Car-trim suppliers cut moulded carpets with a thin jet of plain water. They need a six-axis robot arm that carries the cutting head over a whole carpet, dips into its hollows and follows its edge at speed. Water must reach the head at full pressure wherever the arm stands. Spray and wet fibres are everywhere, most of all at the head. Pump and controller are supplied by others.

The arm bolts to a pedestal top of 640 × 610 mm with six M20 bolts. They stand in three pairs, 470, 470 and 160 mm wide; the second pair is 370 mm ahead of the first, the third 195 mm further.

The maker builds robots in a general machine shop with a jobbing foundry nearby. It cannot grind hardened gear teeth, and its tooling money is short.

| Target | Value |
|---|---|
| Volume | 300 a year |
| Payload, cutting head included | 12 kg, centred up to 100 mm ahead of the tool face |
| Reach, waist axis to wrist centre | 2,293 mm |
| Speed, one axis at a time | 170°/s for the three main axes, 350°/s for the wrist |
| Total travel | waist 300°, forearm roll 360°, wrist bend 200°, tool 360° |
| Repeatability at the nozzle | 0.3 mm |
| Mass with pedestal plate and water line | 370 kg at most |
| Water | 4,140 bar; the pump gives 1.2 l/min |
| Supplies | 200 V three-phase, air at 6 bar |
| Protection | wrist IP67, the rest IP54 |
| Safety | ISO 10218-1 |
| Factory cost | USD 30,000 at most |
| Tooling for all castings | USD 150,000 at most |

**Design reasoning**

**What loads the arm**

1. **The jet hardly pushes.** Through a 0.18 mm orifice, water at 414 MPa leaves at about 910 m/s. With a flow factor of 0.7 that is 0.97 l/min, and the recoil is 0.0162 kg/s × 910 = 15 N. Weight and acceleration size the arm.

2. **The worst static case is the arm stretched level.** I budget 35 kg for the upper arm, 38 for the elbow with its motors, 14 for the forearm and 8 for the wrist. The payload alone gives 12 × 9.81 × 2.39 m = 281 N m at the shoulder. With the links and the water line the total is about 1,200 N m there and 400 N m at the elbow. Both are estimates until the links are weighed.

**Reaching 2.3 m without a heavy wrist**

3. **Links.** The shoulder stands 105 mm ahead of the waist axis, the upper arm is 840 mm long, and the forearm 1,340 mm with a 145 mm offset: 105 + 840 + √(145² + 1,340²) = 2,293 mm.

4. **Wrist motors at the elbow.** Motors in the wrist would need no long shafts. But three of them weigh 3.7 kg and would add 3.7 × 9.81 × 1.34 = 49 N m at the elbow, a tenth of its rating, and would sit in the spray. Instead they lie across a gear case behind the forearm. One turns the hollow spindle that carries the forearm. The others turn two concentric steel tubes, 62 and 54 mm across, to the bend and the tool.

5. **Iron behind, aluminium in front.** The base is grey iron; turret and upper arm are ductile iron. Everything cast from the elbow outward is A356. The forearm's 88 mm tube has a 77 mm bore. About 230 N m at its rear gives 230,000 × 44 / 1.22 million = 8 MPa. Even the elbow's whole 1,200 N m peak would give 70 at the slimmer neck, which sees under half of it; A356 yields at about 80 as cast. So aluminium is ample.

6. **An upper arm on one side.** A forked arm would need a second bearing at each joint. The reducers' own main bearings carry the links, and the free side takes motors and water line.

**Torque and speed, axis by axis**

7. **Main axes.** Waist and elbow use hollow cycloidal reducers with the motor set aside, because a motor on the axis would block the cables. The shoulder's motor sits on its axis.

| Axis | Motor | Ratio | Rated / peak, N m | Speed |
|---|---|---|---|---|
| Waist | 10 N m | 3.5 × 36.75 = 129 | 850 / 2,200 | 210°/s |
| Shoulder | 10 N m | 156 | 1,370 / 3,300 | 190°/s |
| Elbow | 4.8 N m | 3.33 × 34 = 113 | 480 / 1,200 | 260°/s |
| Roll | 1.3 N m | 60 | 40 / 90 | 420°/s |
| Bend | 1.3 N m | 61 | 40 / 90 | 450°/s |
| Tool | 1.3 N m | 41 | 20 / 45 | 720°/s |

   The shoulder is nearest its limit: 190 / 6 × 156 = 4,940 of the motor's 5,000 rpm. Every motor has a brake; the shoulder's holds 12 × 156 = 1,870 N m.

8. **Gears without tooth grinding.** Hypoid sets are bought lapped in pairs, and shims set their mesh. The wrist's spur gears are hobbed last, in steel already hardened and tempered, so heat treatment cannot distort their teeth.

**Getting 4,140 bar past six joints**

9. **Coils, not swivels.** Six swivels would put six moving seals at full pressure. I wind the 6.35 mm tube into a coil at each joint, so the tube's own joints are all static cones. The tool's coil has 13.2 turns of 66 mm radius and about 5.8 m of tube. At 180° its strain is 3.175 × 3.14 / 5,800 = 0.17%, against 0.36% at yield. Roll's coil, the worst, reaches 0.26%. Five turns would reach 0.4% and stay bent.

10. **What the coils cost.** The controller stops the tool at 180° and the bend at 100° each way from mid-travel. There the coils push back with about 8 N m at the tool and 7.3 at the bend, and roll's with 12 at its own ends. The payload, 200 mm from the bend axis, needs 23.5 N m. The tool's gears also load the bend with 8 × 17 / 27 = 5 N m, and the tool coil's own 1.3 kg, 180 mm out, with 2.3. The hand adds about 1: its tool flange has 0.74 kg at 52 mm, the bevel ring 0.53 at 43, the housing 0.95 at 12, and cap, bearing and coupling 0.39 at 69. So the bend needs 23.5 + 7.3 + 5 + 2.3 + 1 = 39 N m, and roll at most 23.5 + 12 + 2.3 + 1 = 39, of 40; the hand is still to be weighed. The tool axis keeps 12 N m, or 12 kg at 102 mm off its axis. With 270° at the tool and 110° at the bend, the bend would need 41 N m before the hand's own weight, just over its rating.

11. **Tube strength.** Cold-drawn 316 yields at 690 MPa. At the collar thread's root, 5.24 mm over a 2.15 mm bore, the whole wall yields at about 710 MPa, 1.7 times the pressure. The bore's skin yields earlier, below working pressure. Its fatigue life must be worked out before release; if short, these tubes need autofrettage too. The nozzle tube sees full pressure anew at every pierce, so it is 17-4PH aged to 1,000 MPa, where the whole wall holds 3.6 times.

**Cables, air and stray water**

12. The harness rises through the waist, crosses the shoulder in a sealed sleeve and ends at two connectors in the elbow. From there short leads reach the four motors; no wire goes past the elbow. Only the 6 mm air hose runs on, through a guide pipe with 41 mm free at its ends. Lip seals close the turning gaps, and gaskets the covers. Gear case, fork and hand are separate grease rooms.

13. **Stops.** A steel dog on the turret meets a buffered pin on the base. At peak torque it sees 2,200 / 0.168 = 13 kN and stays elastic: its skin yields from about 20 kN, and it bends from 30. After an overrun at full speed it bends and is renewed. Shoulder and elbow have buffered stop screws.

**Making 300 a year**

- Eleven castings share the tooling money, under USD 14,000 each. That buys patterns and core boxes, not metal dies, so all are sand cast, with 1.5° of draft and about 3 mm of stock on most machined faces.
- Waist, elbow and bevel gears: 16MnCr5, cut and then hardened; only bores, pilots and journals are ground.
- Spindle, hubs and trunnions: 42CrMo4, turned and nickel-plated.
- Covers, panels, brackets, shims and gaskets: cut by laser, which needs no tooling.
- Water tubes: bent to 32 mm radius or more, then coned and threaded. The nozzle tube is gun-drilled, aged, and autofrettaged by an outside test shop.
- Bought: motors, reducers, hypoid sets, bearings, seals, connectors, high-pressure fittings and cutting valve.

**Order of assembly**

1. Join turret, waist reducer and base; bolt this foot to the plate.
2. Add the waist motor, the shoulder drive, the coil posts and the waist coil.
3. Hang the upper arm and add the cable duct.
4. Build the elbow on a bench with its gear case and motors, then screw it to the arm. Draw the harness in and close the covers.
5. Add the forearm, then the shoulder, elbow and roll coils, then the wrist neck.
6. Build the wrist on a bench, set its shims, and screw it to the neck.
7. Add the remaining water line and the cutting head.

For service, each grease room has filling and drain plugs, and the backup cells change from outside.

**Check against the brief**

- Volume: processes chosen for 300 a year.
- Payload: to be confirmed by weighing. At the ends of the wrist's travel the bend needs an estimated 39 of 40 N m, which leaves little to spare before seal drag is added, and past 40 the coils need more turns; the shoulder needs an estimated 1,200 of 1,370.
- Reach: met, 2,293 mm.
- Speed: met; the slowest are 190°/s and 420°/s, against 170 and 350. Wrist axes that move together add up: tool and bend at full speed would ask 4,870 + 1,920 = 6,790 rpm of the tool's motor, and bend and roll 4,600 + 700 = 5,300 of the bend's, so the controller must slow them until each wrist motor keeps to 5,000.
- Travel: met at the waist's 340° and the bend's 200°, the latter with nothing to spare. Roll and tool reach 400° and 360°, but only 250° and 320° in repeated moves; for the full 360° their coils need more turns, or the buyer's word that it is rare. The controller keeps the arm off its pedestal and waist coil.
- Repeatability: to be tested. Lash in the bend's spur pair alone can move the nozzle 0.1 mm, and play in its tube's tongues 0.14 more. The hypoid pairs' lash must still be added; past 0.3 mm, those pairs need closer shimming and the tongues a closer fit.
- Mass: an estimated 331 kg, to be confirmed by weighing.
- Water: flow met by calculation, 0.97 of 1.2 l/min; the pressure lost along the tube, and the tube's life, to be tested.
- Supplies and pedestal: met by 200 V motors, a 6 bar valve, and six 22 mm holes where the brief puts the bolts.
- IP67, IP54 and ISO 10218-1: to be tested. The turret's hood is open below and drains, so the motors under it rely on their own IP67 sealing.
- Factory cost and tooling: not costed; needed before release. Sand casting, laser-cut sheet and one motor type for waist and shoulder serve them.

Trade-offs still open:

- Roll and tool coils are wear parts. Repeated moves should stay within 125° and 160° each way. A cracked coil can burst at 4,140 bar, so before release a flex test under pressure must give the life of all six coils. The controller's supplier must make it count each coil's moves, and lock out the pump when the first coil reaches a fifth of its life.
- The roll coil goes on before the neck, so changing it means taking the wrist off.
- The 14 mm cable turns the shoulder at 43 mm radius, about three diameters, where moving cable usually needs five or more. It must be split into thinner cables or given a wider bend, and then needs a flex test.

design.py (build123d, millimetres) builds the pieces and their assembly, and ends with product, the parts list, where each made piece names the folder of its shop programs. Its other words: bodies: what moves as one, the first standing still; joins: how the copies of a body hold; joints: a tree, each at 0 in the pose drawn; couples: gears, screws, belts and cables; springs: their two ends; cables: drawn only; order: each copy with the way it comes from, and how far; show: about six seconds of the product at work; stands: false if it is held, hung or bolted down; mounted: what a wall, door or bench holds; yearly: how many are made in a year; spec: the ratings, loads, sizes and flows of such a product; drives: what moves each axis; tools: tool points with their payload; tolerances: datums, sizes and fits that matter, by piece. Part 1 of 7:

FILE: design.py
"""Six-axis waterjet trimming robot: a long hollow-wrist arm, 12 kg at 2,293 mm, with its water coils and cutting head."""

import functools
import math
from bisect import bisect
from collections import namedtuple
from itertools import accumulate

from build123d import *


# ---------------------------------------------------------------- Kinds of size

FRONT, BACK, LEFT, RIGHT, UP, DOWN = (1, 0, 0), (-1, 0, 0), (0, 1, 0), (0, -1, 0), (0, 0, 1), (0, 0, -1)
HERE = Location()

Round = namedtuple("Round", "outside inside", defaults=[()])  # a turned shape: z, diameter, z, diameter, ... z
Gear = namedtuple("Gear", "module teeth z0 z1 backlash")
Key = namedtuple("Key", "width reach")  # DIN 6885; reach is the keyway's floor from the axis
Ring = namedtuple("Ring", "bore outer width")  # a bearing or seal
Sheet = namedtuple("Sheet", "thickness corners bends", defaults=[()])  # corners (x, y, radius) in the flat; bends (y at which it starts, angle)
Screws = namedtuple("Screws", "name size length grip places kind")
Cut = namedtuple("Cut", "kind name at way size depth above cored", defaults=[0, 0])  # a machined feature, entered against way
Motor = namedtuple("Motor", "frame pilot circle screw flange stator brake encoder shaft shaft_length key end_thread socket_angle")
Reducer = namedtuple("Reducer", "flange body length flange_from flange_to carrier bore ratio")
Hollow = namedtuple("Hollow", "sleeve head module wheel pinion gear_z gear_width motor_z")  # the offset drive of a hollow reducer
Hypoid = namedtuple("Hypoid", "outer inner bore hub circle count offset root")
Tube = namedtuple("Tube", "at before radius start sweep rise after free", defaults=[0])  # corners, a helix about z, corners; the helix is bent free degrees further than it sits


def place(frame, origin, z=UP, x=None):
    return frame * Plane(origin, x_dir=x or (LEFT if abs(Vector(z).X) > 0.99 else UP if abs(Vector(z).X) > 0.01 else FRONT), z_dir=z).location


def point(frame, *xyz):
    return (frame * Pos(*xyz)).position


def heading(frame, way):
    return point(frame, *way) - frame.position


def polar(radius, angle):
    return radius * math.cos(math.radians(angle)), radius * math.sin(math.radians(angle))


def circle_of(diameter, count, z, first=0):
    return [(*polar(diameter / 2, first + 360 * k / count), z) for k in range(count)]


def on_side(y, spots):
    return [(x, y, z) for x, z in spots]


def rim(circles, inset, spots):
    """Places inside an outline's edge: (number of its circle, angle on it)."""
    return [tuple(c + v for c, v in zip(circles[k], polar(circles[k][2] - inset, angle))) for k, angle in spots]


def screws(name, size, length, grip, frames, way, spots, kind="ISO4762"):
    frames = frames if isinstance(frames, list) else [frames]
    return Screws(name, size, length, grip, [place(frame, spot, way) for frame in frames for spot in spots], kind)


def seen_from(frame, pattern, drop, only):
    return [(point(at, 0, 0, -drop), heading(at, UP)) for at in (frame.inverse() * p for p in pattern.places[:only])]


def tapped(pattern, frame, through=0, only=None):
    pitch = PITCH[pattern.size]
    depth = through + 2 * pitch if through else pattern.length - pattern.grip + 1.6 * pitch
    return [Cut("tap", pattern.name, at, way, pattern.size, depth) for at, way in seen_from(frame, pattern, pattern.grip, only)]


def cleared(pattern, frame, only=None, drop=0, depth=0, from_behind=False):
    spots = seen_from(frame, pattern, pattern.grip if from_behind else drop, only)
    return [Cut("drill", pattern.name, at, -way if from_behind else way, CLEARANCE[pattern.size], (depth or pattern.grip) + 0.5) for at, way in spots]


def spot_faced(pattern, frame, above):
    return [Cut("spot", pattern.name, at, way, SPOT_FACE[pattern.size], 0, above) for at, way in seen_from(frame, pattern, 0, None)]


def passage_under(plug, frame, depth):
    return [Cut("drill", plug.name, at, way, TAP_DRILL[plug.size], depth) for at, way in seen_from(frame, plug, 0, None)]


def grease_way(plug, frame, depth, above):
    return spot_faced(plug, frame, above) + tapped(plug, frame) + passage_under(plug, frame, depth)


def dowelled(pins, frame, side):
    return [Cut("ream", "Dowel", point(at, 0, 0, DOWEL_LENGTH / 2), heading(at, UP) * side, DOWEL, DOWEL_LENGTH / 2 + 0.5) for at in (frame.inverse() * p for p in pins)]


def pinned(pins, frame, drop, depth):
    return [Cut("drill", "Spring pin", point(at, 0, 0, -drop), heading(at, UP), SPRING_PIN[0], depth) for at in (frame.inverse() * p for p in pins)]


def snap_groove(bearing, at, way):
    """The groove in front of a bearing whose face is at this place."""
    return Cut("groove", "Snap ring", Vector(at) + Vector(way) * SNAP_RING[0], way, bearing.outer + 2 * SNAP_RING[2], SNAP_RING[0])


def mastering_hole(at, way):
    """An axis is at its zero when the two pins of its gauge enter these holes in the links on either side of it; the tool face's dowel hole is the last of them."""
    return Cut("ream", "Mastering hole", at, way, DOWEL, 7)


def allowance(thickness, angle=90):
    """The flat length of a bend."""
    return math.radians(abs(angle)) * thickness * (INNER_BEND + K_FACTOR)


def wound(at, radius, turns, before, after, free=0):
    """A tube that runs through the corners before, at least so many whole turns about at's z, and the corners after."""
    before, after = ([(point(at.inverse(), *p), r) for p, r in corners] for corners in (before, after))
    touch = lambda p, side: math.degrees(math.atan2(p.Y, p.X) + side * math.acos(radius / math.hypot(p.X, p.Y)))
    start = touch(before[-1][0], 1)
    return Tube(at, before, radius, start, 360 * turns + (touch(after[0][0], -1) - start) % 360, after[0][0].Z, after, free)


def line_of(at, corners):
    return Tube(at, [(point(at.inverse(), *p), r) for p, r in corners], 0, 0, 0, 0, [])


def corner(frame, x, y, z, radius=None):
    return point(frame, x, y, z), radius or TUBE_BEND


def port(coupling, along):
    return corner(coupling, along, 0, COUPLING_AXIS)


# ---------------------------------------------------------------- Standards

PITCH = {3: 0.5, 4: 0.7, 5: 0.8, 6: 1, 8: 1.25, 10: 1.5, 12: 1.75, 16: 2, 20: 1.5, 36: 1.5}
TAP_DRILL = {3: 2.5, 4: 3.3, 5: 4.2, 6: 5, 8: 6.8, 10: 8.5, 12: 10.2, 16: 14, 20: 18.5, 36: 34.5}
CLEARANCE = {3: 3.4, 4: 4.5, 5: 5.5, 6: 6.6, 8: 9, 10: 11, 12: 13.5, 16: 18}
SPOT_FACE = {5: 10, 6: 11, 8: 15, 10: 18, 12: 20, 16: 32}
CAP_HEAD = {3: (5.5, 2.5), 4: (7, 3), 5: (8.5, 4), 6: (10, 5), 8: (13, 6), 10: (16, 8), 12: (18, 10), 16: (24, 14)}  # ISO 4762: head, key
BUTTON_KEY = {4: 2.5, 5: 3}  # ISO 7380
LOCK_NUT, THIN_NUT = (5, 8, 6.2), (8, 13, 4)  # ISO 7040 and ISO 4035: thread, across flats, height
DOWEL, DOWEL_LENGTH = 5, 12  # ISO 2338
DIAMOND = (0.38, 0.8)  # half diagonals, in diameters, of the rhombus that relieves a diamond pin
DIAMOND_PLAY = 0.03  # its head is ground this much under its shank, and slides in its hole
DRAFT, STOCK, LEAD_IN, SEAL_LEAD, SLIP, TIGHT = 1.5, 3, 0.5, 3, 0.04, 0.02
WARM_TIGHT, SMALL_WARM_TIGHT = 0.05, 0.03  # steel rings of about 80 and 50 in aluminium, which grows away from them with heat
NEEDLE_TIGHT = 0.037  # a drawn cup takes its size and its hold from its seat: 24 R6 for an HK1816 in light metal
PRESS, LOCATE = 0.06, 0.01  # a bush or sleeve of h6 in a bore of H7 is 0.01 tight at the least; a pilot that centres a gear just slides
BEAD_GRIP, BUFFER_GRIP = 0.25, 0.6  # soft beads and sleeves are so much under size
SHIM, CLAMP_GAP = 0.5, 0.3  # each shim is chosen at assembly from a set of 0.3 to 0.7; a cap or retainer stands clear of its housing, so that it bears on the ring
SNAP_RING = (2, 3.4, 1)  # width, radial height, depth of its groove
SPRING_PIN = (5, 40, 1)  # ISO 8752: diameter, length, wall
INNER_BEND, OUTER_BEND, K_FACTOR = 1.5, 2.5, 0.43  # radii of bent sheet, in thicknesses
PRESSURE_ANGLE, BACKLASH, CUTTER_RADIUS, DRILL_POINT = 20, 0.08, 10, 140

# ---------------------------------------------------------------- Axes; in each link x is forward and y to the left

PLATE = 20
SHOULDER_X, SHOULDER_Z, UPPER_ARM, ELBOW_OFFSET, FOREARM, FLANGE_X = 105, 425, 840, 145, 1340, 100
LEAN, DIP, BEND = 32, 39, 42  # upper arm back, forearm down, flange down
WAIST_RANGE, SHOULDER_RANGE, ELBOW_RANGE = [-170, 170], [LEAN - 100, LEAN + 160], [LEAN + DIP - 80, LEAN + DIP + 175]
ROLL_RANGE, BEND_RANGE, FLANGE_RANGE = [-200, 200], [-80 - BEND, 120 - BEND], [-180, 180]  # further out, the coils' push would overload the bend's drive
BASE = Pos(0, 0, PLATE) * Rot(0, 0, 180)
ARM = place(BASE, (SHOULDER_X, 0, SHOULDER_Z), LEFT, UP) * Rot(0, 0, -LEAN)  # x along the arm, z to the left
ELBOW = Pos(point(ARM, UPPER_ARM, 0, 0)) * Rot(0, 0, 180) * Rot(0, DIP, 0)
FORE = ELBOW * Pos(0, 0, ELBOW_OFFSET)
WRIST = FORE * Pos(FOREARM, 0, 0)
HAND = WRIST * Rot(0, BEND, 0)
ROLL_AXIS, WRIST_AXIS, FLANGE_AXIS = (place(frame, (0, 0, 0), FRONT) for frame in (FORE, WRIST, HAND))  # z forward, x to the left
BEND_SIDE, IDLER_SIDE = place(HAND, (0, 0, 0), LEFT), place(HAND, (0, 0, 0), RIGHT)  # z outward along axis 5
CHEEKS = [place(WRIST, (0, 0, 0), side) for side in (LEFT, RIGHT)]

# ---------------------------------------------------------------- Motors and reducers

LARGE_MOTOR = Motor(130, 110, 145, 8, 12, 105, 35, 32, 24, 38, Key(8, 15.3), 8, 90)
MEDIUM_MOTOR = Motor(100, 95, 115, 8, 10, 95, 30, 30, 19, 31, Key(6, 12.3), 6, 90)
SMALL_MOTOR = Motor(60, 50, 70, 5, 7, 64, 24, 20, 14, 25, Key(5, 9.3), 5, 45)
PILOT, HUB_GAP = 3, 5
WAIST_REDUCER = Reducer(270, 199, 73, 18, 53, 180, 73, 36.75)
SHOULDER_REDUCER = Reducer(250, 212, 80, 22, 60, 196, 42, 156)
ELBOW_REDUCER = Reducer(190, 156, 62, 16, 42, 140, 51, 34)
RING_PINS, RING_PIN, O_RING, O_RING_GROOVE, O_RING_FROM_END = 40, 6, 3, (2.4, 4), 8
WAIST_DRIVE = Hollow(60, 92, 2, 84, 24, 81, 16, 119)
ELBOW_DRIVE = Hollow(40, 70, 1.5, 80, 24, 66, 14, 97)
SLEEVE_FLANGE, SLEEVE_WALL, GEAR_WEB = 4, 2.5, 5
WAIST_OUT, SHOULDER_OUT, ELBOW_OUT = 155, 148, 116  # the output faces
WAIST_MOTOR_ANGLE, ELBOW_MOTOR_ANGLE, SPLIT_Y = 215, 0, 40
WAIST_AT = place(BASE, (0, 0, WAIST_OUT)) * Rot(0, 0, WAIST_MOTOR_ANGLE)
SHOULDER_AT = place(BASE, (SHOULDER_X, SHOULDER_OUT, SHOULDER_Z), RIGHT)
SHOULDER_CARRIER_AT = place(ARM, (0, 0, SHOULDER_OUT), DOWN)
ELBOW_AT = place(ELBOW, (0, ELBOW_OUT, 0), RIGHT) * Rot(0, 0, ELBOW_MOTOR_ANGLE)
ELBOW_CARRIER_AT = place(ARM, (UPPER_ARM, 0, ELBOW_OUT), DOWN)


def centres(drive):
    return drive.module * (drive.wheel + drive.pinion) / 2


def centre_gear_blank(drive):
    z0, z1 = drive.gear_z, drive.gear_z + drive.gear_width
    return Round((z0, drive.module * (drive.wheel + 2), z1), (z0, drive.head, z0 + PILOT, drive.sleeve + 4, z0 + PILOT + GEAR_WEB, drive.module * (drive.wheel - 12), z1))


def centre_gear_teeth(drive):
    return Gear(drive.module, drive.wheel, drive.gear_z, drive.gear_z + drive.gear_width, BACKLASH)


def pinion_teeth(drive):
    return Gear(drive.module, drive.pinion, drive.gear_z, drive.gear_z + drive.gear_width + 1, BACKLASH)


def pinion_blank(drive, motor):
    z0, z1 = drive.gear_z, drive.motor_z - HUB_GAP
    return Round((z0, drive.module * (drive.pinion + 2), pinion_teeth(drive).z1, drive.module * (drive.pinion - 4), z1), (z0, motor.shaft, z1))


def pinion_at(at, drive):
    return at * Pos(centres(drive), 0, 0) * Rot(0, 0, 180 / drive.pinion)


def sleeve_blank(drive):
    return Round((-SLEEVE_FLANGE, drive.sleeve + 34, 0, drive.sleeve, drive.motor_z - 1), (-SLEEVE_FLANGE, drive.sleeve - 2 * SLEEVE_WALL, drive.motor_z - 1))


def set_screw_hole(blank, z):
    """M4 through the hub, opposite the keyway."""
    hub = next(d for d, end in zip(blank.outside[1::2], blank.outside[2::2]) if end > z)
    return [Cut("tap", "Set screw", (-hub / 2, 0, z), BACK, 4, (hub - blank.inside[1]) / 2 + 2)]


def motor_screws(name, motor, length, at):
    return screws(name, motor.screw, length, motor.flange, at, UP, circle_of(motor.circle, 4, motor.flange, 45))


def motor_seat(name, motor, at, frame, passage, depth, kind="seat"):
    local = frame.inverse() * at
    return [Cut(kind, name + " pilot", local.position, heading(local, UP), motor.pilot, PILOT + 0.5), Cut("bore", name + " pinion room", local.position, heading(local, UP), passage, depth)]


WAIST_MOTOR_AT = WAIST_AT * Pos(centres(WAIST_DRIVE), 0, WAIST_DRIVE.motor_z) * Rot(0, 0, 90)
SHOULDER_MOTOR_AT = SHOULDER_AT * Pos(0, 0, SHOULDER_OUT - SPLIT_Y) * Rot(0, 0, 180)
ELBOW_MOTOR_AT = ELBOW_AT * Pos(centres(ELBOW_DRIVE), 0, ELBOW_DRIVE.motor_z) * Rot(0, 0, 90 - ELBOW_MOTOR_ANGLE)
WAIST_PINION_AT, ELBOW_PINION_AT = pinion_at(WAIST_AT, WAIST_DRIVE), pinion_at(ELBOW_AT, ELBOW_DRIVE)
SET_SCREW_BELOW_MOTOR, SET_SCREW_LENGTH = 10.5, 5
WAIST_SEAL, ELBOW_SEAL = Ring(WAIST_DRIVE.sleeve, 80, 8), Ring(ELBOW_DRIVE.sleeve, 52, 7)
WAIST_CASE_SCREWS = screws("Waist case screw", 10, 50, 35, WAIST_AT, DOWN, circle_of(233, 12, WAIST_REDUCER.flange_from, 15))
WAIST_CARRIER_SCREWS = screws("Waist carrier screw", 12, 40, 21, WAIST_AT, DOWN, circle_of(150, 12, -21))
WAIST_GEAR_SCREWS = screws("Waist gear screw", 5, 12, GEAR_WEB, WAIST_AT, UP, circle_of(78, 6, WAIST_DRIVE.gear_z + PILOT + GEAR_WEB))
WAIST_SLEEVE_SCREWS = screws("Waist sleeve screw", 4, 10, SLEEVE_FLANGE, WAIST_AT, DOWN, circle_of(84, 4, -SLEEVE_FLANGE))
WAIST_MOTOR_SCREWS = motor_screws("Waist motor screw", LARGE_MOTOR, 25, WAIST_MOTOR_AT)
BOLT_GROUPS, BOLT_GROUP = (60, 180, 300), [(86, -19.5), (86, -6.5), (86, 6.5), (86, 19.5), (67, -17), (67, 0), (67, 17)]
SHOULDER_CASE_SCREWS = screws("Shoulder case screw", 10, 55, 38, SHOULDER_AT, DOWN, circle_of(231, 16, SHOULDER_REDUCER.flange_from, 4))
SHOULDER_CARRIER_SCREWS = screws("Shoulder carrier screw", 10, 45, 29, SHOULDER_CARRIER_AT, DOWN, [(*polar(r, group + a), -29) for group in BOLT_GROUPS for r, a in BOLT_GROUP])
INPUT_SCREW = screws("Input gear screw", 8, 70, 57, SHOULDER_MOTOR_AT, DOWN, [(0, 0, -95)])
SHOULDER_MOTOR_SCREWS = motor_screws("Shoulder motor screw", LARGE_MOTOR, 25, SHOULDER_MOTOR_AT)
ELBOW_CASE_SCREWS = screws("Elbow case screw", 8, 40, 26, ELBOW_AT, DOWN, circle_of(174, 12, ELBOW_REDUCER.flange_from, 15))
ELBOW_CARRIER_SCREWS = screws("Elbow carrier screw", 10, 30, 16, ELBOW_CARRIER_AT, DOWN, circle_of(108, 12, -16))
ELBOW_GEAR_SCREWS = screws("Elbow gear screw", 5, 12, GEAR_WEB, ELBOW_AT, UP, circle_of(57, 6, ELBOW_DRIVE.gear_z + PILOT + GEAR_WEB))
ELBOW_SLEEVE_SCREWS = screws("Elbow sleeve screw", 4, 10, SLEEVE_FLANGE, ELBOW_CARRIER_AT, DOWN, circle_of(63, 4, -SLEEVE_FLANGE))
ELBOW_MOTOR_SCREWS = motor_screws("Elbow motor screw", MEDIUM_MOTOR, 20, ELBOW_MOTOR_AT)

# ---------------------------------------------------------------- Base; outlines run anticlockwise round circles (x, y, radius)

FOOT_FRONT, FOOT_SIZE, FOOT_HEIGHT, ANCHOR_FRONT, ANCHOR_PITCH = 145, 343, 24, 110, 250
FLANK_REAR, FLANK_FRONT, FLANK_HEIGHT, FLANK_NOTCH, EYE_LEDGE = -90, 141, 120, (54, 24, 84), (66, 100)
DRUM_RADIUS, DECK_UNDERSIDE, BASE_WALL, BASE_HOLE = 136, 132, 11, 104
BOX_REAR, BOX_WIDTH, BOX_HEIGHT, WINDOW, WINDOW_Z = -240, 210, 116, (148, 68), 56
ANCHOR_COLUMN, VALVE_AT, WAIST_STOP = (86, 40), (-202, 78, BOX_HEIGHT - 2), (-168, 0, WAIST_OUT + PILOT)
STOP_SEAT, STOP_RIB = 25, 30
STOP_PIN = Round((-36, STOP_SEAT + 2 * TIGHT, 20))
STOP_BUSH, LARGE_STOP_BUSH = Round((0, 31, 18), (0, STOP_SEAT - BUFFER_GRIP, 18)), Round((0, 34, 40), (0, 16.5, 40))
FRONT_ANCHOR_SCREWS, REAR_ANCHOR_SCREWS = ANCHORS = [
    screws(name + " anchor screw", 16, length, length - PLATE, BASE, UP, [(x, side * ANCHOR_PITCH / 2, length - PLATE) for side in (1, -1)])
    for name, length, x in (("Front", 80, ANCHOR_FRONT), ("Rear", 40, ANCHOR_FRONT - ANCHOR_PITCH))]
EYE_BOLTS = screws("Eye bolt", 10, 17, 0, BASE, UP, [(98, side * 157, EYE_LEDGE[1]) for side in (1, -1)])
SOLENOID_AT = BASE * Pos(VALVE_AT)
BOX_GLAND, BOX_GLAND_AT, BOX_GLAND_LINES = (20, 7, 24, 24), SOLENOID_AT * Pos(-4, -34, 0), [(4, 3.5), (6, -2.5)]  # M20 x 1.5: thread, its length, flats, height; diameter and x of lead and hose
SOLENOID_SCREWS = screws("Solenoid screw", 4, 30, 24, SOLENOID_AT, UP, [(x, 0, 24) for x in (-22, 4)])
GASKET, SEATED, PANEL, PANEL_SIZE = 1, 0.8, 3, (196, 102)  # a gasket as cut, and under its cover
GASKET_AT = place(BASE, (BOX_REAR, 0, WINDOW_Z), BACK)
PANEL_AT = GASKET_AT * Pos(0, 0, SEATED)
PANEL_UNITS = POWER_AT, SIGNAL_AT, BATTERY_AT = [PANEL_AT * Pos(x, 0, PANEL) for x in (48, 0, -48)]
UNIT_FLANGE, UNIT_BARREL, UNIT_HOLES, CELL, CELL_CIRCLE = (44, 3), 39, 35, (14.3, 50.3), 22
BOARD, BOARD_HOLES, BOARD_PLUG_X, STANDOFF = (58, 62, 1.6), [(x, y) for x in (-24, 24) for y in (-26, 26)], 16, 60
BOARD_AT = PANEL_AT * Pos(0, 0, -STANDOFF) * Rot(180, 0, 0)
PANEL_SCREWS = screws("Panel screw", 5, 12, PANEL + SEATED, PANEL_AT, UP, [(x, y, PANEL) for x in (-84, 0, 84) for y in (-43, 43)])
UNIT_SCREWS = screws("Connector screw", 3, 6, UNIT_FLANGE[1], PANEL_UNITS, UP, circle_of(UNIT_HOLES * math.sqrt(2), 4, UNIT_FLANGE[1], 45))
STANDOFF_SCREWS = screws("Standoff screw", 3, 8, PANEL, PANEL_AT, UP, [(x, y, PANEL) for x, y in BOARD_HOLES])
BOARD_SCREWS = screws("Board screw", 3, 6, BOARD[2], BOARD_AT, UP, [(x, y, BOARD[2]) for x, y in BOARD_HOLES])
TERMINAL, TERMINAL_MOUTH, EARTH_SPOT = Ring(5.3, 9, 1), (14, 0, 3), (48, 27.5)  # the earth studs of panel and base
TERMINALS_AT = [place(PANEL_AT, (*EARTH_SPOT, 0), DOWN) * Rot(0, 0, 30), place(BASE, (-176, 0, BOX_HEIGHT - BASE_WALL + 2), DOWN) * Rot(0, 0, -135)]
PANEL_EARTH_SCREW = screws("Panel earth screw", 5, 12, PANEL + TERMINAL.width, PANEL_AT, UP, [(*EARTH_SPOT, PANEL)])
BASE_EARTH_SCREW = screws("Base earth screw", 5, 8, TERMINAL.width, TERMINALS_AT[1], UP, [(0, 0, TERMINAL.width)])

# ---------------------------------------------------------------- Turret; side outlines are (x, z, radius)

SKIRT_Z, DECK_Z = WAIST_OUT + WAIST_REDUCER.flange_to, WAIST_OUT + WAIST_DRIVE.motor_z
SKIRT_RADII, SKIRT_SHIFT, SKIRT_LEFT, SKIRT_GROOVE = (156, 188), -10, 137, (134, 150)
CHAMBER, CHAMBER_Z, SILL = 180, 256, (23, 291)  # the centre gear's room
COLLAR_Z, COLLAR_SEAT = CHAMBER_Z + WAIST_SEAL.width + 0.5, 68
DECK_COLLAR = Round((COLLAR_Z, WAIST_SEAL.outer - 1, COLLAR_Z + 2, COLLAR_SEAT + PRESS, DECK_Z + 16), (COLLAR_Z, WAIST_DRIVE.sleeve + 2, DECK_Z + 16))  # keeps water on the deck out of the cable bore
CHEEK_Y, SHELL_Y, TURRET_WALL, CHEEK_RADIUS = SHOULDER_OUT - SHOULDER_REDUCER.flange_to, 135, 8, 129
TURRET_OUTLINE = [(-168, 297, 35), (133, 297, 35), (SHOULDER_X, SHOULDER_Z, CHEEK_RADIUS), (-50, 541, -40), (-168, 432, 35)]
SHELL_OUTLINE = [(-168, 298, 32), (-62, 290, 24), (-62, 466, 24), (-168, 432, 32)]
SIDE_X = -78
SHELL_BEVEL = (-118, -204, 62)  # from this x on the side to this x and y at the rear
CABLE_POCKET, CABLE_RAMP = [(-62, 311, 16), (2, 311, 16), (-62, 350, 16)], [(44, 300), (100, 254), (124, 254), (124, 300)]
CHEEK_POCKET, GREASE_ROOM = (0, 146, 296, 348, 12), (124, 236)
SIDE_COVER, SIDE_WINDOW, SIDE_GASKET_AT = (60, 100), (28, 68), place(BASE, (SIDE_X, SHELL_Y, 364), LEFT)
SIDE_COVER_AT = SIDE_GASKET_AT * Pos(0, 0, SEATED)
BLANK_PLUG, BLANK_PLUGS_AT = (36, 12), [place(BASE, (SIDE_X, SHELL_Y, z), LEFT) for z in (430, 456)]
DUCT_Y, DUCT_DEPTH, DUCT_WALL, DUCT_FLOOR, DUCT_HOLE = 238, 34, 9, 7, 36
DUCT_OUTLINE = [(-62, 268, 34), (-16, 268, 34), (SHOULDER_X + 8, SHOULDER_Z + 2, 38), (-42, 322, -20)]
STUB_OUTLINE = [(-62, 268, 32), (-20, 268, 32), (-8, 286, 20)]
COVER, HOOD_WALL, HOOD_ROOF, HOOD_FLANGE, HOOD_INSET, TURRET_HOOD_Y = 2, 4.5, 7, 7, 13, -164
TURRET_HOOD = TURRET_OUTLINE, SPLIT_Y, TURRET_HOOD_Y
HOOD_NOTCH = [(-181, 45), (-178, -60), (-120, -150), (-60, -150), (45, -40), (48, 45)]  # round the waist motor
SHOULDER_STOP = tuple(a + b for a, b in zip((SHOULDER_X, SHOULDER_Z), polar(152, 240)))
# The waist's stop dog hangs on two dowels. Its shank stays elastic under the drive's peak torque; in an overrun at full speed it bends at 30 to 41 kN,
# takes the arm's 1.2 kJ within 13 degrees, and is then renewed
DOG_THICKNESS, DOG_HEAD, DOG_ROOT, DOG_TIP, DOG_LENGTH, DOG_SEAT = 20, (132, 36), 34, 20, 95, (158, 0, 256)
STOP_DOG_AT, STOP_DOWEL = place(BASE, DOG_SEAT, FRONT), (16, 40)
STOP_DOWELS_AT = [STOP_DOG_AT * Pos(x, 0, DOG_THICKNESS - STOP_DOWEL[1]) for x in (-48, 48)]
STOP_DOG_SCREWS = screws("Stop dog screw", 12, 35, DOG_THICKNESS, STOP_DOG_AT, UP, [(x, 0, DOG_THICKNESS) for x in (-28, 28)])
SHOULDER_STOP_SCREW = screws("Shoulder stop screw", 16, 65, 40, BASE, LEFT, on_side(182, [SHOULDER_STOP]))
TURRET_HOOD_SCREWS = screws("Turret hood screw", 5, 16, HOOD_FLANGE, BASE, RIGHT, on_side(SPLIT_Y - HOOD_FLANGE, rim(TURRET_OUTLINE, 6, [(2, -28), (2, 15), (2, 60), (2, 115), (4, 115), (4, 180)]) + [(-197, 370), (-197, 312)]))
SIDE_COVER_SCREWS = screws("Side cover screw", 4, 10, COVER + SEATED, SIDE_COVER_AT, UP, [(x, y, COVER) for x in (-22, 22) for y in (-42, 42)])
DUCT_SCREWS = screws("Duct screw", 8, 20, DUCT_FLOOR, BASE, LEFT, on_side(DUCT_Y + DUCT_FLOOR, [(-28, 260), (-6, 284)]))
DUCT_GASKET_AT, DUCT_COVER_AT = (place(BASE, (0, DUCT_Y + DUCT_DEPTH + rise, 0), RIGHT) for rise in (GASKET, SEATED + COVER))
DUCT_COVER_SCREWS = screws("Duct cover screw", 4, 10, COVER + SEATED, BASE, LEFT, on_side(DUCT_Y + DUCT_DEPTH + SEATED + COVER, rim(DUCT_OUTLINE, 4.5, [(0, 100), (0, 230), (1, -45), (2, -40), (2, 50), (2, 140)])))
WAIST_PLUGS = Screws("Waist grease plug", 8, 10, 0, [place(BASE, (40, SKIRT_LEFT - 2, 242), LEFT), place(BASE, (0, -169, 242), RIGHT)], "plug")
SHOULDER_DRAIN = screws("Shoulder drain plug", 8, 10, 0, BASE, FRONT, [(SHOULDER_X + CHEEK_RADIUS - 4, 62, SHOULDER_Z - 14)], "plug")  # on the motor's side of the reducer
# The harness crosses from duct to arm in a U of radius 43, through a sealed sleeve with a round-lipped liner.
# A bush under the seal centres the sleeve on the axis, and the duct's screws are tightened once it is in
SHOULDER_SEAL, SHOULDER_BUSH_SEAT, SHOULDER_BUSH_Z, HARNESS_BEND, DUCT_RUN_Y = Ring(45, 52, 4), 50, (216, 224), 43, 264
SHOULDER_SLEEVE = Round((SHOULDER_BUSH_Z[0] + 1, SHOULDER_SEAL.bore, DUCT_Y + 5), (SHOULDER_BUSH_Z[0] + 1, SHOULDER_SEAL.bore - 4, DUCT_Y + 5))
SHOULDER_BUSH = Round((SHOULDER_BUSH_Z[0], SHOULDER_BUSH_SEAT + PRESS, SHOULDER_BUSH_Z[1]), (SHOULDER_BUSH_Z[0], SHOULDER_SEAL.bore + 0.2, SHOULDER_BUSH_Z[1]))
SLEEVE_LINER = Round((SHOULDER_BUSH_Z[0] - 2, SHOULDER_SLEEVE.inside[1], DUCT_Y + DUCT_FLOOR, SHOULDER_SLEEVE.inside[1] + 2, DUCT_Y + DUCT_FLOOR + 1.5), (SHOULDER_BUSH_Z[0] - 2, 38, DUCT_Y + DUCT_FLOOR + 1.5))

# ---------------------------------------------------------------- Upper arm; rows are x, half width, inner z, outer z

ARM_PARTING, ARM_WALL, ARM_FULLNESS, HUB_RADIUS, HEAD_RADIUS = 178, 6.5, 6, 113, 92
ARM_ROWS = [(-HUB_RADIUS, HUB_RADIUS, 150, 202), (25, 110, 150, 206), (90, 93, 150, 225), (150, 75, 149, 228), (210, 65, 148, 228), (330, 63, 144, 225), (520, 63, 134, 216),
            (670, 66, 126, 208), (720, 72, 123, 205), (780, 84, 120, 203), (835, HEAD_RADIUS, 118, 202), (UPPER_ARM + HEAD_RADIUS, HEAD_RADIUS, 118, 202)]
ARM_ROOM_START = (100, 80, 150, 225)
BOLT_POCKET, POCKET_FLOOR, SPINE, CHANNEL = (77, 46, 19), 179, (26, 229), (20, 162, 220)
TROUGH_X, TROUGH_WIDTH, TROUGH_HEIGHT, TROUGH_WALL = (36, 108), 38, 26, 2  # lines the cast channel under the harness
ARM_COVER, ARM_WINDOW, ARM_GASKET_AT = (110, 108), (76, 70), ARM * Pos(142, 0, 230)
HEAD_Z, HEAD_FLOOR, HEAD_OPENING, HEAD_HOLE = 205, 134, 67, 80
HEAD_OUTLINE = [(UPPER_ARM, 0, 85), (778, 62, 12), (778, -62, 12)]
ELBOW_GASKET_AT = ARM * Pos(0, 0, HEAD_Z)
ARM_COVER_AT, ELBOW_COVER_AT = (at * Pos(0, 0, SEATED) for at in (ARM_GASKET_AT, ELBOW_GASKET_AT))
ARM_PAD, ARM_PAD_Z = (76, 64), 134
ARM_LANDS, ARM_LAND_Z = [(316, 368, 2, 44, 4), (312, 340, -22, -3, 4)], 139  # raised lands for the rating plates, on the inner face
ARM_LUG, ARM_LUG_Z = [(150, 48, 22), (186, 71, 14)], 152
ARM_COVER_SCREWS = screws("Arm cover screw", 4, 10, COVER + SEATED, ARM_COVER_AT, UP, [(x, y, COVER) for x in (-47, 47) for y in (-46, 46)])
ELBOW_COVER_SCREWS = screws("Elbow cover screw", 4, 10, COVER + SEATED, ELBOW_COVER_AT, UP, [(*p, COVER) for p in rim(HEAD_OUTLINE, 9, [(0, a) for a in (-100, -57, -16, 16, 57, 100)] + [(1, 135), (2, 225)])])
COVER_PLUG, COVER_PLUG_AT = Round((-COVER - 2, 11, -COVER, 10, 0, 14, 2)), ELBOW_COVER_AT * Pos(UPPER_ARM, 0, COVER) * Pos(*polar(58, -45))
HUB_BOSS, HUB_RELIEF, SEAL_BOSS, HUB_SPOTS = (48, 208), 102, (31.5, SPINE[1]), [(*polar(102, a), 196) for a in (120, 240)]
SHOULDER_PLUGS = screws("Shoulder grease plug", 8, 10, 0, ARM, UP, [(*polar(38, a), HUB_BOSS[1]) for a in (120, 240)], "plug")
CLAMPING_SPOTS, CLAMPING_HOLE, BARB = [(726, -30), (726, 30)], 6.8, 7.1  # two holes by which the mill holds the arm, plugged flush
HOLE_PLUG = Round((0, CLAMPING_HOLE, 2, BARB, 3, CLAMPING_HOLE, 5))
HOLE_PLUGS_AT = [ARM * Pos(*spot, z) for z in (199.5, 123) for spot in CLAMPING_SPOTS]

# ---------------------------------------------------------------- Elbow housing

WING_Y, WING, ELBOW_HOOD_Y, BARREL_RADIUS, BARREL_REAR, BARREL_FRONT, BARREL_BORE = -94, 9, -234, 82, -58, 100, 128
ELBOW_FACE_Y, ELBOW_SEAT_Y, ELBOW_CHAMBER, ELBOW_CHAMBER_Y = ELBOW_OUT - ELBOW_REDUCER.flange_to, ELBOW_OUT - ELBOW_DRIVE.motor_z, 130, 33
WING_OUTLINE = [(0, 0, 105), (113, -36, 36), (113, 30, 36), (64, 192, 38), (-42, 192, 38), (-67, 160, 38)]
HOOD_FACE_Y, HOOD_GASKET_AT = WING_Y - SEATED, place(ELBOW, (0, WING_Y, 0), RIGHT)
ELBOW_HOOD = WING_OUTLINE, HOOD_FACE_Y, ELBOW_HOOD_Y
NECK_OUTLINE = [(0, 0, 103), (118, -39, 29), (118, 36, 26)]
MOTOR_POCKET = [(0, -30, 62), (114, -36, 22), (114, 35, 22), (-58, 35, 22), (-58, -15, 32)]
ELBOW_STOP, TOP_PAD_Z = (93, 85), ELBOW_OFFSET + 89
STOP_LUG = [(*ELBOW_STOP, 25), (76, 108, 25)]
ELBOW_STOP_SCREW = screws("Elbow stop screw", 16, 65, 40, ELBOW, LEFT, on_side(150, [ELBOW_STOP]))
ELBOW_HOOD_SCREWS = screws("Elbow hood screw", 5, 16, HOOD_FLANGE + SEATED, ELBOW, RIGHT, on_side(HOOD_FACE_Y - HOOD_FLANGE, rim(WING_OUTLINE, 7, [(0, 185), (0, 255), (1, -40), (3, 55), (4, 100), (5, 175)]) + [(128, 80)]))
BARREL_BOSS, BARREL_BOSS_Y = (-8, 74, ELBOW_OFFSET - 40, ELBOW_OFFSET + 56, 30), BARREL_RADIUS + 3
GEAR_CASE_PLUG = screws("Gear case grease plug", 8, 10, 0, FORE, LEFT, [(50, BARREL_BOSS_Y - 1, 0)], "plug")
ELBOW_PLUGS = Screws("Elbow grease plug", 8, 10, 0, [place(ELBOW, (140, 44, 0), FRONT), place(ELBOW, (-98, 44, 0), BACK)], "plug")
# Each trunk ends in a receptacle on a plate across the mouth of the motor pocket, where a hand gets round its plug; the contacts are set in once the trunk is drawn through
JUNCTION_AT, PLUG_BACK = place(ELBOW, (-43, WING_Y, 0), RIGHT), 52
TRUNK_ENDS_AT = [JUNCTION_AT * Pos(0, y, PANEL) for y in (33, -32)]
JUNCTION_SCREWS = screws("Junction screw", 5, 12, PANEL, JUNCTION_AT, UP, [(0, y, PANEL) for y in (70, 95)])
TRUNK_CONNECTOR_SCREWS = screws("Trunk connector screw", 3, 6, UNIT_FLANGE[1], TRUNK_ENDS_AT, UP, circle_of(UNIT_HOLES * math.sqrt(2), 4, UNIT_FLANGE[1], 45))
AIR_HOLE, CAP_HOLE_X = (-83, WING_Y, ELBOW_OFFSET), -89

# The gear case: three hypoid wheels on the forearm's axis
# Gear case, fork and hand are three sealed rooms filled with semi-fluid EP gear grease, each with a plug to fill it and one to let the old grease out; the forearm stays dry
LARGE_HYPOID, SMALL_HYPOID = Hypoid(124, 98, 79, 110, 88, 8, 31, 7), Hypoid(76, 56, 16, 38, 25, 8, 17.6, 6)
# Seen on a wheel's teeth with its pinion to the right, a pinion above centre is right-handed and its wheel left-handed. Only the flange hub's set lies below centre: it is the bend hub's in mirror image
WHEEL_TEETH, WHEEL_SPIRAL, WHEEL_HEIGHT, WHEEL_WEB, MESH_GAP = 60, 25, 12, 6, 0.5
ROLL_RATIO, TUBE_RATIO, BEND_RATIO, IDLER_RATIO = 60, 10, 12, 5
ROLL_BEARING, ROLL_SEAL = Ring(100, 140, 20), Ring(110, 130, 8)
INNER_BEARING, OUTER_BEARING, RING_RELIEF = Ring(60, 76, 8), Ring(70, 86, 8), 70
PIPE, PIPE_BORE = 45, 42  # lines the hollow shafts: it keeps water from the gears, and the hose from what turns
PIPE_SEAL, HUB_SEAL, PIPE_BUSH_SEAT = Ring(PIPE, 60, 7), Ring(68, 95, 10), 51
PIPE_BUSH = Round((-81, PIPE_BUSH_SEAT + PRESS, -76), (-81, PIPE + 3 * SLIP, -76))
PIPE_END = Round((0, PIPE, 22, 48, 37), (0, PIPE_BORE - 1, 24, PIPE + 0.1, 37))  # a hard track for the seal, with a socket for the pipe
ROLL_BACK, BEND_BACK, FLANGE_BACK, ROOT_X = 58, 2, -46, 151
WHEELS_AT = [ROLL_AXIS * Pos(0, 0, ROLL_BACK) * Rot(180, 0, 0), ROLL_AXIS * Pos(0, 0, BEND_BACK), ROLL_AXIS * Pos(0, 0, FLANGE_BACK)]
SHOULDER_BAND, BARREL_BAND, CARTRIDGE_ZONE = 0.02, 0.05, 0.1  # with these each wheel lies within 0.18 of its pinion, which its shim takes up
PINION_HEIGHT = WHEEL_HEIGHT + MESH_GAP + LARGE_HYPOID.root
# Each motor's pinion runs in a back-to-back pair of bearings of its own, preloaded by a lock nut; the motor's keyed shaft only turns it
CARTRIDGE, CARTRIDGE_SEAT, CARTRIDGE_BEARING, CARTRIDGE_BEARINGS_Z, PINION_LOCK_NUT = 20, 54, Ring(25, 47, 12), (-41, -25), Ring(25, 38, 7)  # DIN 981 KM5
CARTRIDGE_BORE, LOCK_NUT_Z = CARTRIDGE_BEARING.outer - TIGHT / 2, CARTRIDGE_BEARINGS_Z[1] + CARTRIDGE_BEARING.width
PINION_CARTRIDGE = Round((CARTRIDGE_BEARINGS_Z[0], CARTRIDGE_SEAT - SLIP, -CARTRIDGE, 81, 0),
                         (CARTRIDGE_BEARINGS_Z[0], CARTRIDGE_BORE, CARTRIDGE_BEARINGS_Z[0] + CARTRIDGE_BEARING.width, 42, CARTRIDGE_BEARINGS_Z[1], CARTRIDGE_BORE, -PILOT - 0.5, SMALL_MOTOR.pilot, 0))
MOTOR_PINION = Round((-78, 2 * LARGE_HYPOID.root, -50, 30, CARTRIDGE_BEARINGS_Z[0], CARTRIDGE_BEARING.bore, LOCK_NUT_Z + PINION_LOCK_NUT.width))
WRIST_MOTORS_AT = [place(FORE, (x, WING_Y - CARTRIDGE, side * LARGE_HYPOID.offset), RIGHT) * Rot(0, 0, turn)
                   for x, side, turn in ((ROLL_BACK - PINION_HEIGHT, 1, 270), (BEND_BACK + PINION_HEIGHT, -1, 180), (FLANGE_BACK + PINION_HEIGHT, 1, 180))]
# Each drive tube is ground at both ends. A socket's plain mouth centres it before the two tongues enter its slots, and covers the slots.
# The front end is pushed home and bonded. The rear end slides, as the aluminium forearm grows with heat; its flanks have 0.07 of play, a little more than a milled slot scatters
OUTER_TUBE, INNER_TUBE, DRIVE_WALL, SPLINE, TONGUE, FLANK_BAND = 62, 54, 2, 8, 7.93, 0.01
SPLINE_LENGTH, MOUTH, END_PLAY, GROUND_OFF, TUBE_LEAD_IN = 18, 6, 2, 0.5, (0.2, 1.5)
SOCKET = SPLINE_LENGTH + MOUTH
# The bend hub runs in a back-to-back pair in the roll spindle, which its ring nut preloads. The flange hub is located by its rear bearing, and its front one floats in the bend hub
BEND_BEARING, BEND_BEARING_Z, BEND_SHOULDER, FRONT_HUB_BEARING_Z, HUB_CIRCLIP = Ring(70, 90, 10), 74, 74, -13, Ring(58.5, 63.1, 1.5)
HUB_NUT_Z, HUB_NUT_WIDTH, HUB_NUT_PITCH, HUB_SEAL_Z, BEND_HUB_END, FLANGE_HUB_END = BEND_BEARING_Z + 2 * BEND_BEARING.width, 8, 1.5, 104, 118, 0
HUB_CIRCLIP_Z, HUB_CIRCLIP_GROOVE = FRONT_HUB_BEARING_Z + INNER_BEARING.width, 1.6  # snap ring SW 60: it has no lugs, so it bears on the inner ring alone and turns clear of the bend hub
HUB_NUT = Round((0, 82, HUB_NUT_WIDTH), (0, BEND_BEARING.bore, HUB_NUT_WIDTH))
# The roll bearings are a matched back-to-back pair: the cap clamps the outer rings, and the wheel the inner ones against a shim that is chosen 0.05 too thick
ROLL_SPINDLE = Round((ROLL_BACK - 4, LARGE_HYPOID.bore - LOCATE, ROLL_BACK, ROLL_BEARING.bore + TIGHT, ROLL_BACK + 2 * ROLL_BEARING.width + SHIM, ROLL_SEAL.bore, 139, 138, ROOT_X),
                     (ROLL_BACK - 4, BEND_SHOULDER + 1, BEND_BEARING_Z - 2, BEND_BEARING.outer - 5, BEND_BEARING_Z, BEND_BEARING.outer - TIGHT, HUB_SEAL_Z, HUB_SEAL.outer, HUB_SEAL_Z + HUB_SEAL.width + 1, HUB_SEAL.outer + 2, ROOT_X))
ROLL_CAP = Round((BARREL_FRONT - 2, ROLL_BEARING.outer - SLIP, BARREL_FRONT + 2 * CLAMP_GAP, 2 * BARREL_RADIUS, 112, 141, 137), (BARREL_FRONT - 2, 126, 128, ROLL_SEAL.outer, 137))
HUB_BEARING_Z = -68
REAR_CAP = Round((-99, 96, -66, 2 * BARREL_RADIUS - 4, BARREL_REAR, BARREL_BORE - SLIP, -56),
                 (-95, PIPE + 1, PIPE_BUSH.outside[0], PIPE_BUSH_SEAT, PIPE_BUSH.outside[-1], PIPE_SEAL.outer, HUB_BEARING_Z - 1, RING_RELIEF, HUB_BEARING_Z, INNER_BEARING.outer - WARM_TIGHT, -56))
BEND_HUB = Round((FRONT_HUB_BEARING_Z - 1, 100, BEND_BACK, LARGE_HYPOID.bore - LOCATE, 14, BEND_SHOULDER, BEND_BEARING_Z, BEND_BEARING.bore - LOCATE, HUB_NUT_Z + HUB_NUT_WIDTH + 1, HUB_SEAL.bore, BEND_HUB_END),
                 (FRONT_HUB_BEARING_Z - 1, INNER_BEARING.outer, FRONT_HUB_BEARING_Z + INNER_BEARING.width + 1, RING_RELIEF, FLANGE_HUB_END + 1, OUTER_TUBE - 2,
                  BEND_HUB_END - SOCKET, OUTER_TUBE - 2 * DRIVE_WALL, BEND_HUB_END - MOUTH, OUTER_TUBE - GROUND_OFF, BEND_HUB_END))
FLANGE_HUB = Round((HUB_BEARING_Z, INNER_BEARING.bore + TIGHT, HUB_BEARING_Z + INNER_BEARING.width, 65, -55, 100, FLANGE_BACK, LARGE_HYPOID.bore - LOCATE, -40, 65, FRONT_HUB_BEARING_Z, INNER_BEARING.bore + TIGHT, FLANGE_HUB_END),
                   (HUB_BEARING_Z, INNER_TUBE - 2 * DRIVE_WALL, FLANGE_HUB_END - MOUTH, INNER_TUBE - GROUND_OFF, FLANGE_HUB_END))
ROLL_WHEEL_SCREWS, BEND_HUB_SCREWS, FLANGE_HUB_SCREWS = (screws(name + " screw", 5, 14, WHEEL_WEB, at, UP, circle_of(LARGE_HYPOID.circle, LARGE_HYPOID.count, WHEEL_WEB, 22.5))
                                                         for name, at in zip(("Roll wheel", "Bend hub", "Flange hub"), WHEELS_AT))
ROLL_CAP_SCREWS = screws("Roll cap screw", 5, 20, 12, ROLL_AXIS, UP, circle_of(152, 8, 112, 22.5))

REAR_CAP_SCREWS = screws("Rear cap screw", 5, 16, 8, ROLL_AXIS, DOWN, circle_of(146, 6, -66, 30))
GEAR_CASE_DRAIN = screws("Gear case drain plug", 8, 10, 0, ROLL_AXIS, DOWN, [(*polar(56, 300), REAR_CAP.outside[2])], "plug")
WRIST_MOTOR_SCREWS = screws("Wrist motor screw", SMALL_MOTOR.screw, 40, SMALL_MOTOR.flange + CARTRIDGE, WRIST_MOTORS_AT, UP, circle_of(SMALL_MOTOR.circle, 4, SMALL_MOTOR.flange, 45))

# ---------------------------------------------------------------- Forearm and wrist

NECK_X, FORK_X, FLANGE_THICKNESS, FOREARM_BORE, NECK, NECK_FLANGE = 890, -168, 12, 67, 78, 98
FOREARM_PROFILE = [(ROOT_X + FLANGE_THICKNESS, 54), (230, 53), (330, 47), (380, 44), (805, 44), (835, 38), (NECK_X - FLANGE_THICKNESS, 38)]  # x, radius
FOREARM_ROOM = [(230, 46), (330, 41), (380, 38.5), (800, 38.5), (827, FOREARM_BORE / 2)]
ROOT_BOSSES, ROOT_BOSS_Z, ROOT_BOSS_RADIUS = [(240, 32, 55), (305, 44, 52)], (-15, 47), 56  # x, length and reach of the bosses on both shoulders of the root; their foot and top; the root's screws pass over them
LINE_POSTS, PAD_Z, LINE_POST = (365, 725, 1000), 50, (15, 35, 22)
TOP_LAND, TOP_LAND_Z = (LINE_POSTS[0], 450, -14, 14, 6), 46  # a low land in front of the first post
FLARE_ROWS = [(-300, 39, 39, 2), (-275, 42, 40, 2), (-240, 58, 43, 2.2), (-204, 72, 47, 2.4)]  # x, half width, half height, fullness
GEAR_BOX, GEAR_BOX_X, GEAR_ROOM_X = (194, 104, 22), -206, -193
FORK_RADIUS, FORK_SIDE, FORK_GAP, FORK_THROAT, FORK_FLANGE = 51, 89, 51, -112, 8
NECK_CIRCLE, FOREARM_RIB = 87, 20  # the screws lie in scallops between four ribs, where an L-key turns them
ROOT_SCREWS = screws("Forearm root screw", 6, 20, FLANGE_THICKNESS, ROLL_AXIS, UP, circle_of(123, 12, ROOT_X + FLANGE_THICKNESS, 15))
NECK_SCREWS = screws("Wrist neck screw", 5, 20, FLANGE_THICKNESS, ROLL_AXIS, DOWN, circle_of(NECK_CIRCLE, 8, NECK_X - FLANGE_THICKNESS, 22.5))
FORK_SCREWS = screws("Wrist fork screw", 5, 45, 36, WRIST_AXIS, DOWN, [(s * x, s * y, FORK_X - 36) for s in (1, -1) for x, y in ((44, 42), (44, -42), (82, 22))])
ROOT_DOWELS = [ROLL_AXIS * Pos(*polar(61.5, a), ROOT_X - DOWEL_LENGTH / 2) for a in (30, 180)]
NECK_DOWELS = [ROLL_AXIS * Pos(*polar(43, a), NECK_X - DOWEL_LENGTH / 2) for a in (0, 135)]
FORK_DOWELS = [WRIST_AXIS * Pos(x, y, FORK_X - DOWEL_LENGTH / 2) for x, y in ((62, 34), (-60, -36))]

# The wrist's gearing
SPUR_MODULE, TUBE_TEETH, SPUR_TEETH, PINION_ANGLES = 1, 90, 46, (-15, 165)
# The spur gears are hobbed last, in steel that is hardened and tempered as bar, since no machine here grinds hard teeth; their flanks bear 570 MPa at the drives' peak
# Each gear gives up SPUR_BACKLASH, so a mesh is free until its centres close by 0.11; with the bores and dowels in zones of MESH_ZONE, and the diamond pin's play, they close by 0.105 at most
SPUR_BACKLASH, MESH_ZONE, NECK_BEARING_X = 0.04, 0.04, -205
SPUR_CENTRES, TUBE_TIP = SPUR_MODULE * (TUBE_TEETH + SPUR_TEETH) / 2, SPUR_MODULE * (TUBE_TEETH + 2)
MESHES = BEND_MESH, FLANGE_MESH = [WRIST_AXIS * Rot(0, 0, a) for a in PINION_ANGLES]
HOLDERS_AT = [at * Pos(SPUR_CENTRES, 0, FORK_X) * Rot(0, 0, 180 / SPUR_TEETH) for at in MESHES]
BEND_GEAR_TEETH, FLANGE_GEAR_TEETH, SPUR_GEAR_TEETH = (Gear(SPUR_MODULE, teeth, z, z + 9, SPUR_BACKLASH) for teeth, z in ((TUBE_TEETH, -190), (TUBE_TEETH, -179), (SPUR_TEETH, 2)))
TUBE_SEAL = Ring(60, 72, 7)  # between the two tube gears: it keeps the fork's grease out of the drive tubes, and turns with the outer gear by its oversize
TUBE_SEAL_X, OUTER_MOUTH_X, INNER_MOUTH_X = BEND_GEAR_TEETH.z1 - TUBE_SEAL.width, -218, -191
BEND_GEAR = Round((OUTER_MOUTH_X, OUTER_BEARING.bore - 2, NECK_BEARING_X, OUTER_BEARING.bore + TIGHT, NECK_BEARING_X + OUTER_BEARING.width, 75, BEND_GEAR_TEETH.z0, TUBE_TIP, BEND_GEAR_TEETH.z1),
                  (OUTER_MOUTH_X, OUTER_TUBE - GROUND_OFF, OUTER_MOUTH_X + MOUTH, OUTER_TUBE - 2 * DRIVE_WALL, OUTER_MOUTH_X + SOCKET, TUBE_SEAL.bore + 4, TUBE_SEAL_X, TUBE_SEAL.outer, BEND_GEAR_TEETH.z1))
FLANGE_GEAR = Round((INNER_MOUTH_X, TUBE_SEAL.bore, FLANGE_GEAR_TEETH.z0, TUBE_TIP, FLANGE_GEAR_TEETH.z1, 65, FORK_X, INNER_BEARING.bore + TIGHT, -160),
                    (INNER_MOUTH_X, INNER_TUBE - GROUND_OFF, INNER_MOUTH_X + MOUTH, INNER_TUBE - 2 * DRIVE_WALL, -160))
# The bearings of the two tube gears bear on shoulders that face each other; a washer between the gears holds each the other way, with 0.5 of end play
THRUST_WASHER, WASHER_LUGS, WASHER_LUG_WIDTH, WASHER_BORE = Ring(73, 82, 1.5), 3, 6, TUBE_SEAL.bore + 0.4
PIPE_SEAL_X, PIPE_END_X, FORK_CORE = -159, -140, 38
PIPE_ENDS_AT = [ROLL_AXIS * Pos(0, 0, PIPE_BUSH.outside[0] - 3), place(WRIST_AXIS, (0, 0, PIPE_END_X), DOWN)]
PIPE_LENGTH = round((PIPE_ENDS_AT[1].position - PIPE_ENDS_AT[0].position).length) - 2 * PIPE_END.inside[2]
OUTER_SPAN, INNER_SPAN = ((hub - FOREARM - SOCKET + END_PLAY, gear + SOCKET) for hub, gear in ((BEND_HUB_END, OUTER_MOUTH_X), (FLANGE_HUB_END, INNER_MOUTH_X)))
# A needle bearing behind each pinion's head takes the tooth force, and a back-to-back pair in the holder the thrust.
# The holder's fine thread sets the pinion's depth: it is turned by its tommy holes through a window under the wrist cover, and locked by a set screw.
PINION_BEARING, PINION_TAIL, PINION_KEY, HOLDER_SEAT, HOLDER_LENGTH = Ring(10, 30, 9), 8, Key(2, 5), 34, 38
HOLDER_THREAD, HOLDER_THREAD_LENGTH, TOMMY_Z, HOLDER_LOCK_Z = 36, 12, 19, 28
NEEDLE_BEARING_BORE = 18  # shaft diameter, inside the needles
NEEDLE_BEARING_OD = 24  # outside diameter, once pressed in
NEEDLE_BEARING_L = 16  # width
NEEDLE_BEARING_NEEDLE = 2  # needle diameter
NEEDLE_BEARING_N = 24  # needles
NEEDLE_BEARING_WALL = 1.0  # cup wall
NEEDLE_BEARING, NEEDLE_Z = Ring(NEEDLE_BEARING_BORE, NEEDLE_BEARING_OD, NEEDLE_BEARING_L), 100
PINION_HEAD, PINION_TIP, PINION_OVER_TEETH = 128, 142, 17
SPUR_LENGTH, SPUR_SET_Z, TAIL_THREAD = 24, 17, 6
SPUR_GEAR = Round((0, 13, SPUR_GEAR_TEETH.z0, SPUR_MODULE * (SPUR_TEETH + 2), SPUR_GEAR_TEETH.z1, 18, 22, 13, SPUR_LENGTH), (0, PINION_TAIL, SPUR_LENGTH))
SPUR_GEARS_AT = [HOLDERS_AT[0] * Pos(0, 0, -SPUR_LENGTH), HOLDERS_AT[1] * Rot(180, 0, 0)]
PINION_BEARING_SEAT = PINION_BEARING.outer - TIGHT / 2  # a thin holder takes half the usual interference
PINION_HOLDER = Round((0, HOLDER_THREAD, HOLDER_THREAD_LENGTH, HOLDER_SEAT - LOCATE, HOLDER_LENGTH),
                      (0, PINION_BEARING_SEAT, PINION_BEARING.width, 25, HOLDER_LENGTH - PINION_BEARING.width, PINION_BEARING_SEAT, HOLDER_LENGTH))
WRIST_PINION = Round((-SPUR_LENGTH - TAIL_THREAD, PINION_TAIL, 0.5, PINION_BEARING.bore, HOLDER_LENGTH, 15, NEEDLE_Z - 4, NEEDLE_BEARING.bore, PINION_HEAD, 2 * SMALL_HYPOID.root, PINION_TIP))
PINION_Y, PINION_OFFSET = polar(SPUR_CENTRES, -PINION_ANGLES[0])
HOLDER_LOCKS = [at * Pos(FORK_X + HOLDER_LOCK_Z, PINION_OFFSET, PINION_Y + PINION_HOLDER.outside[3] / 2) for at in CHEEKS]
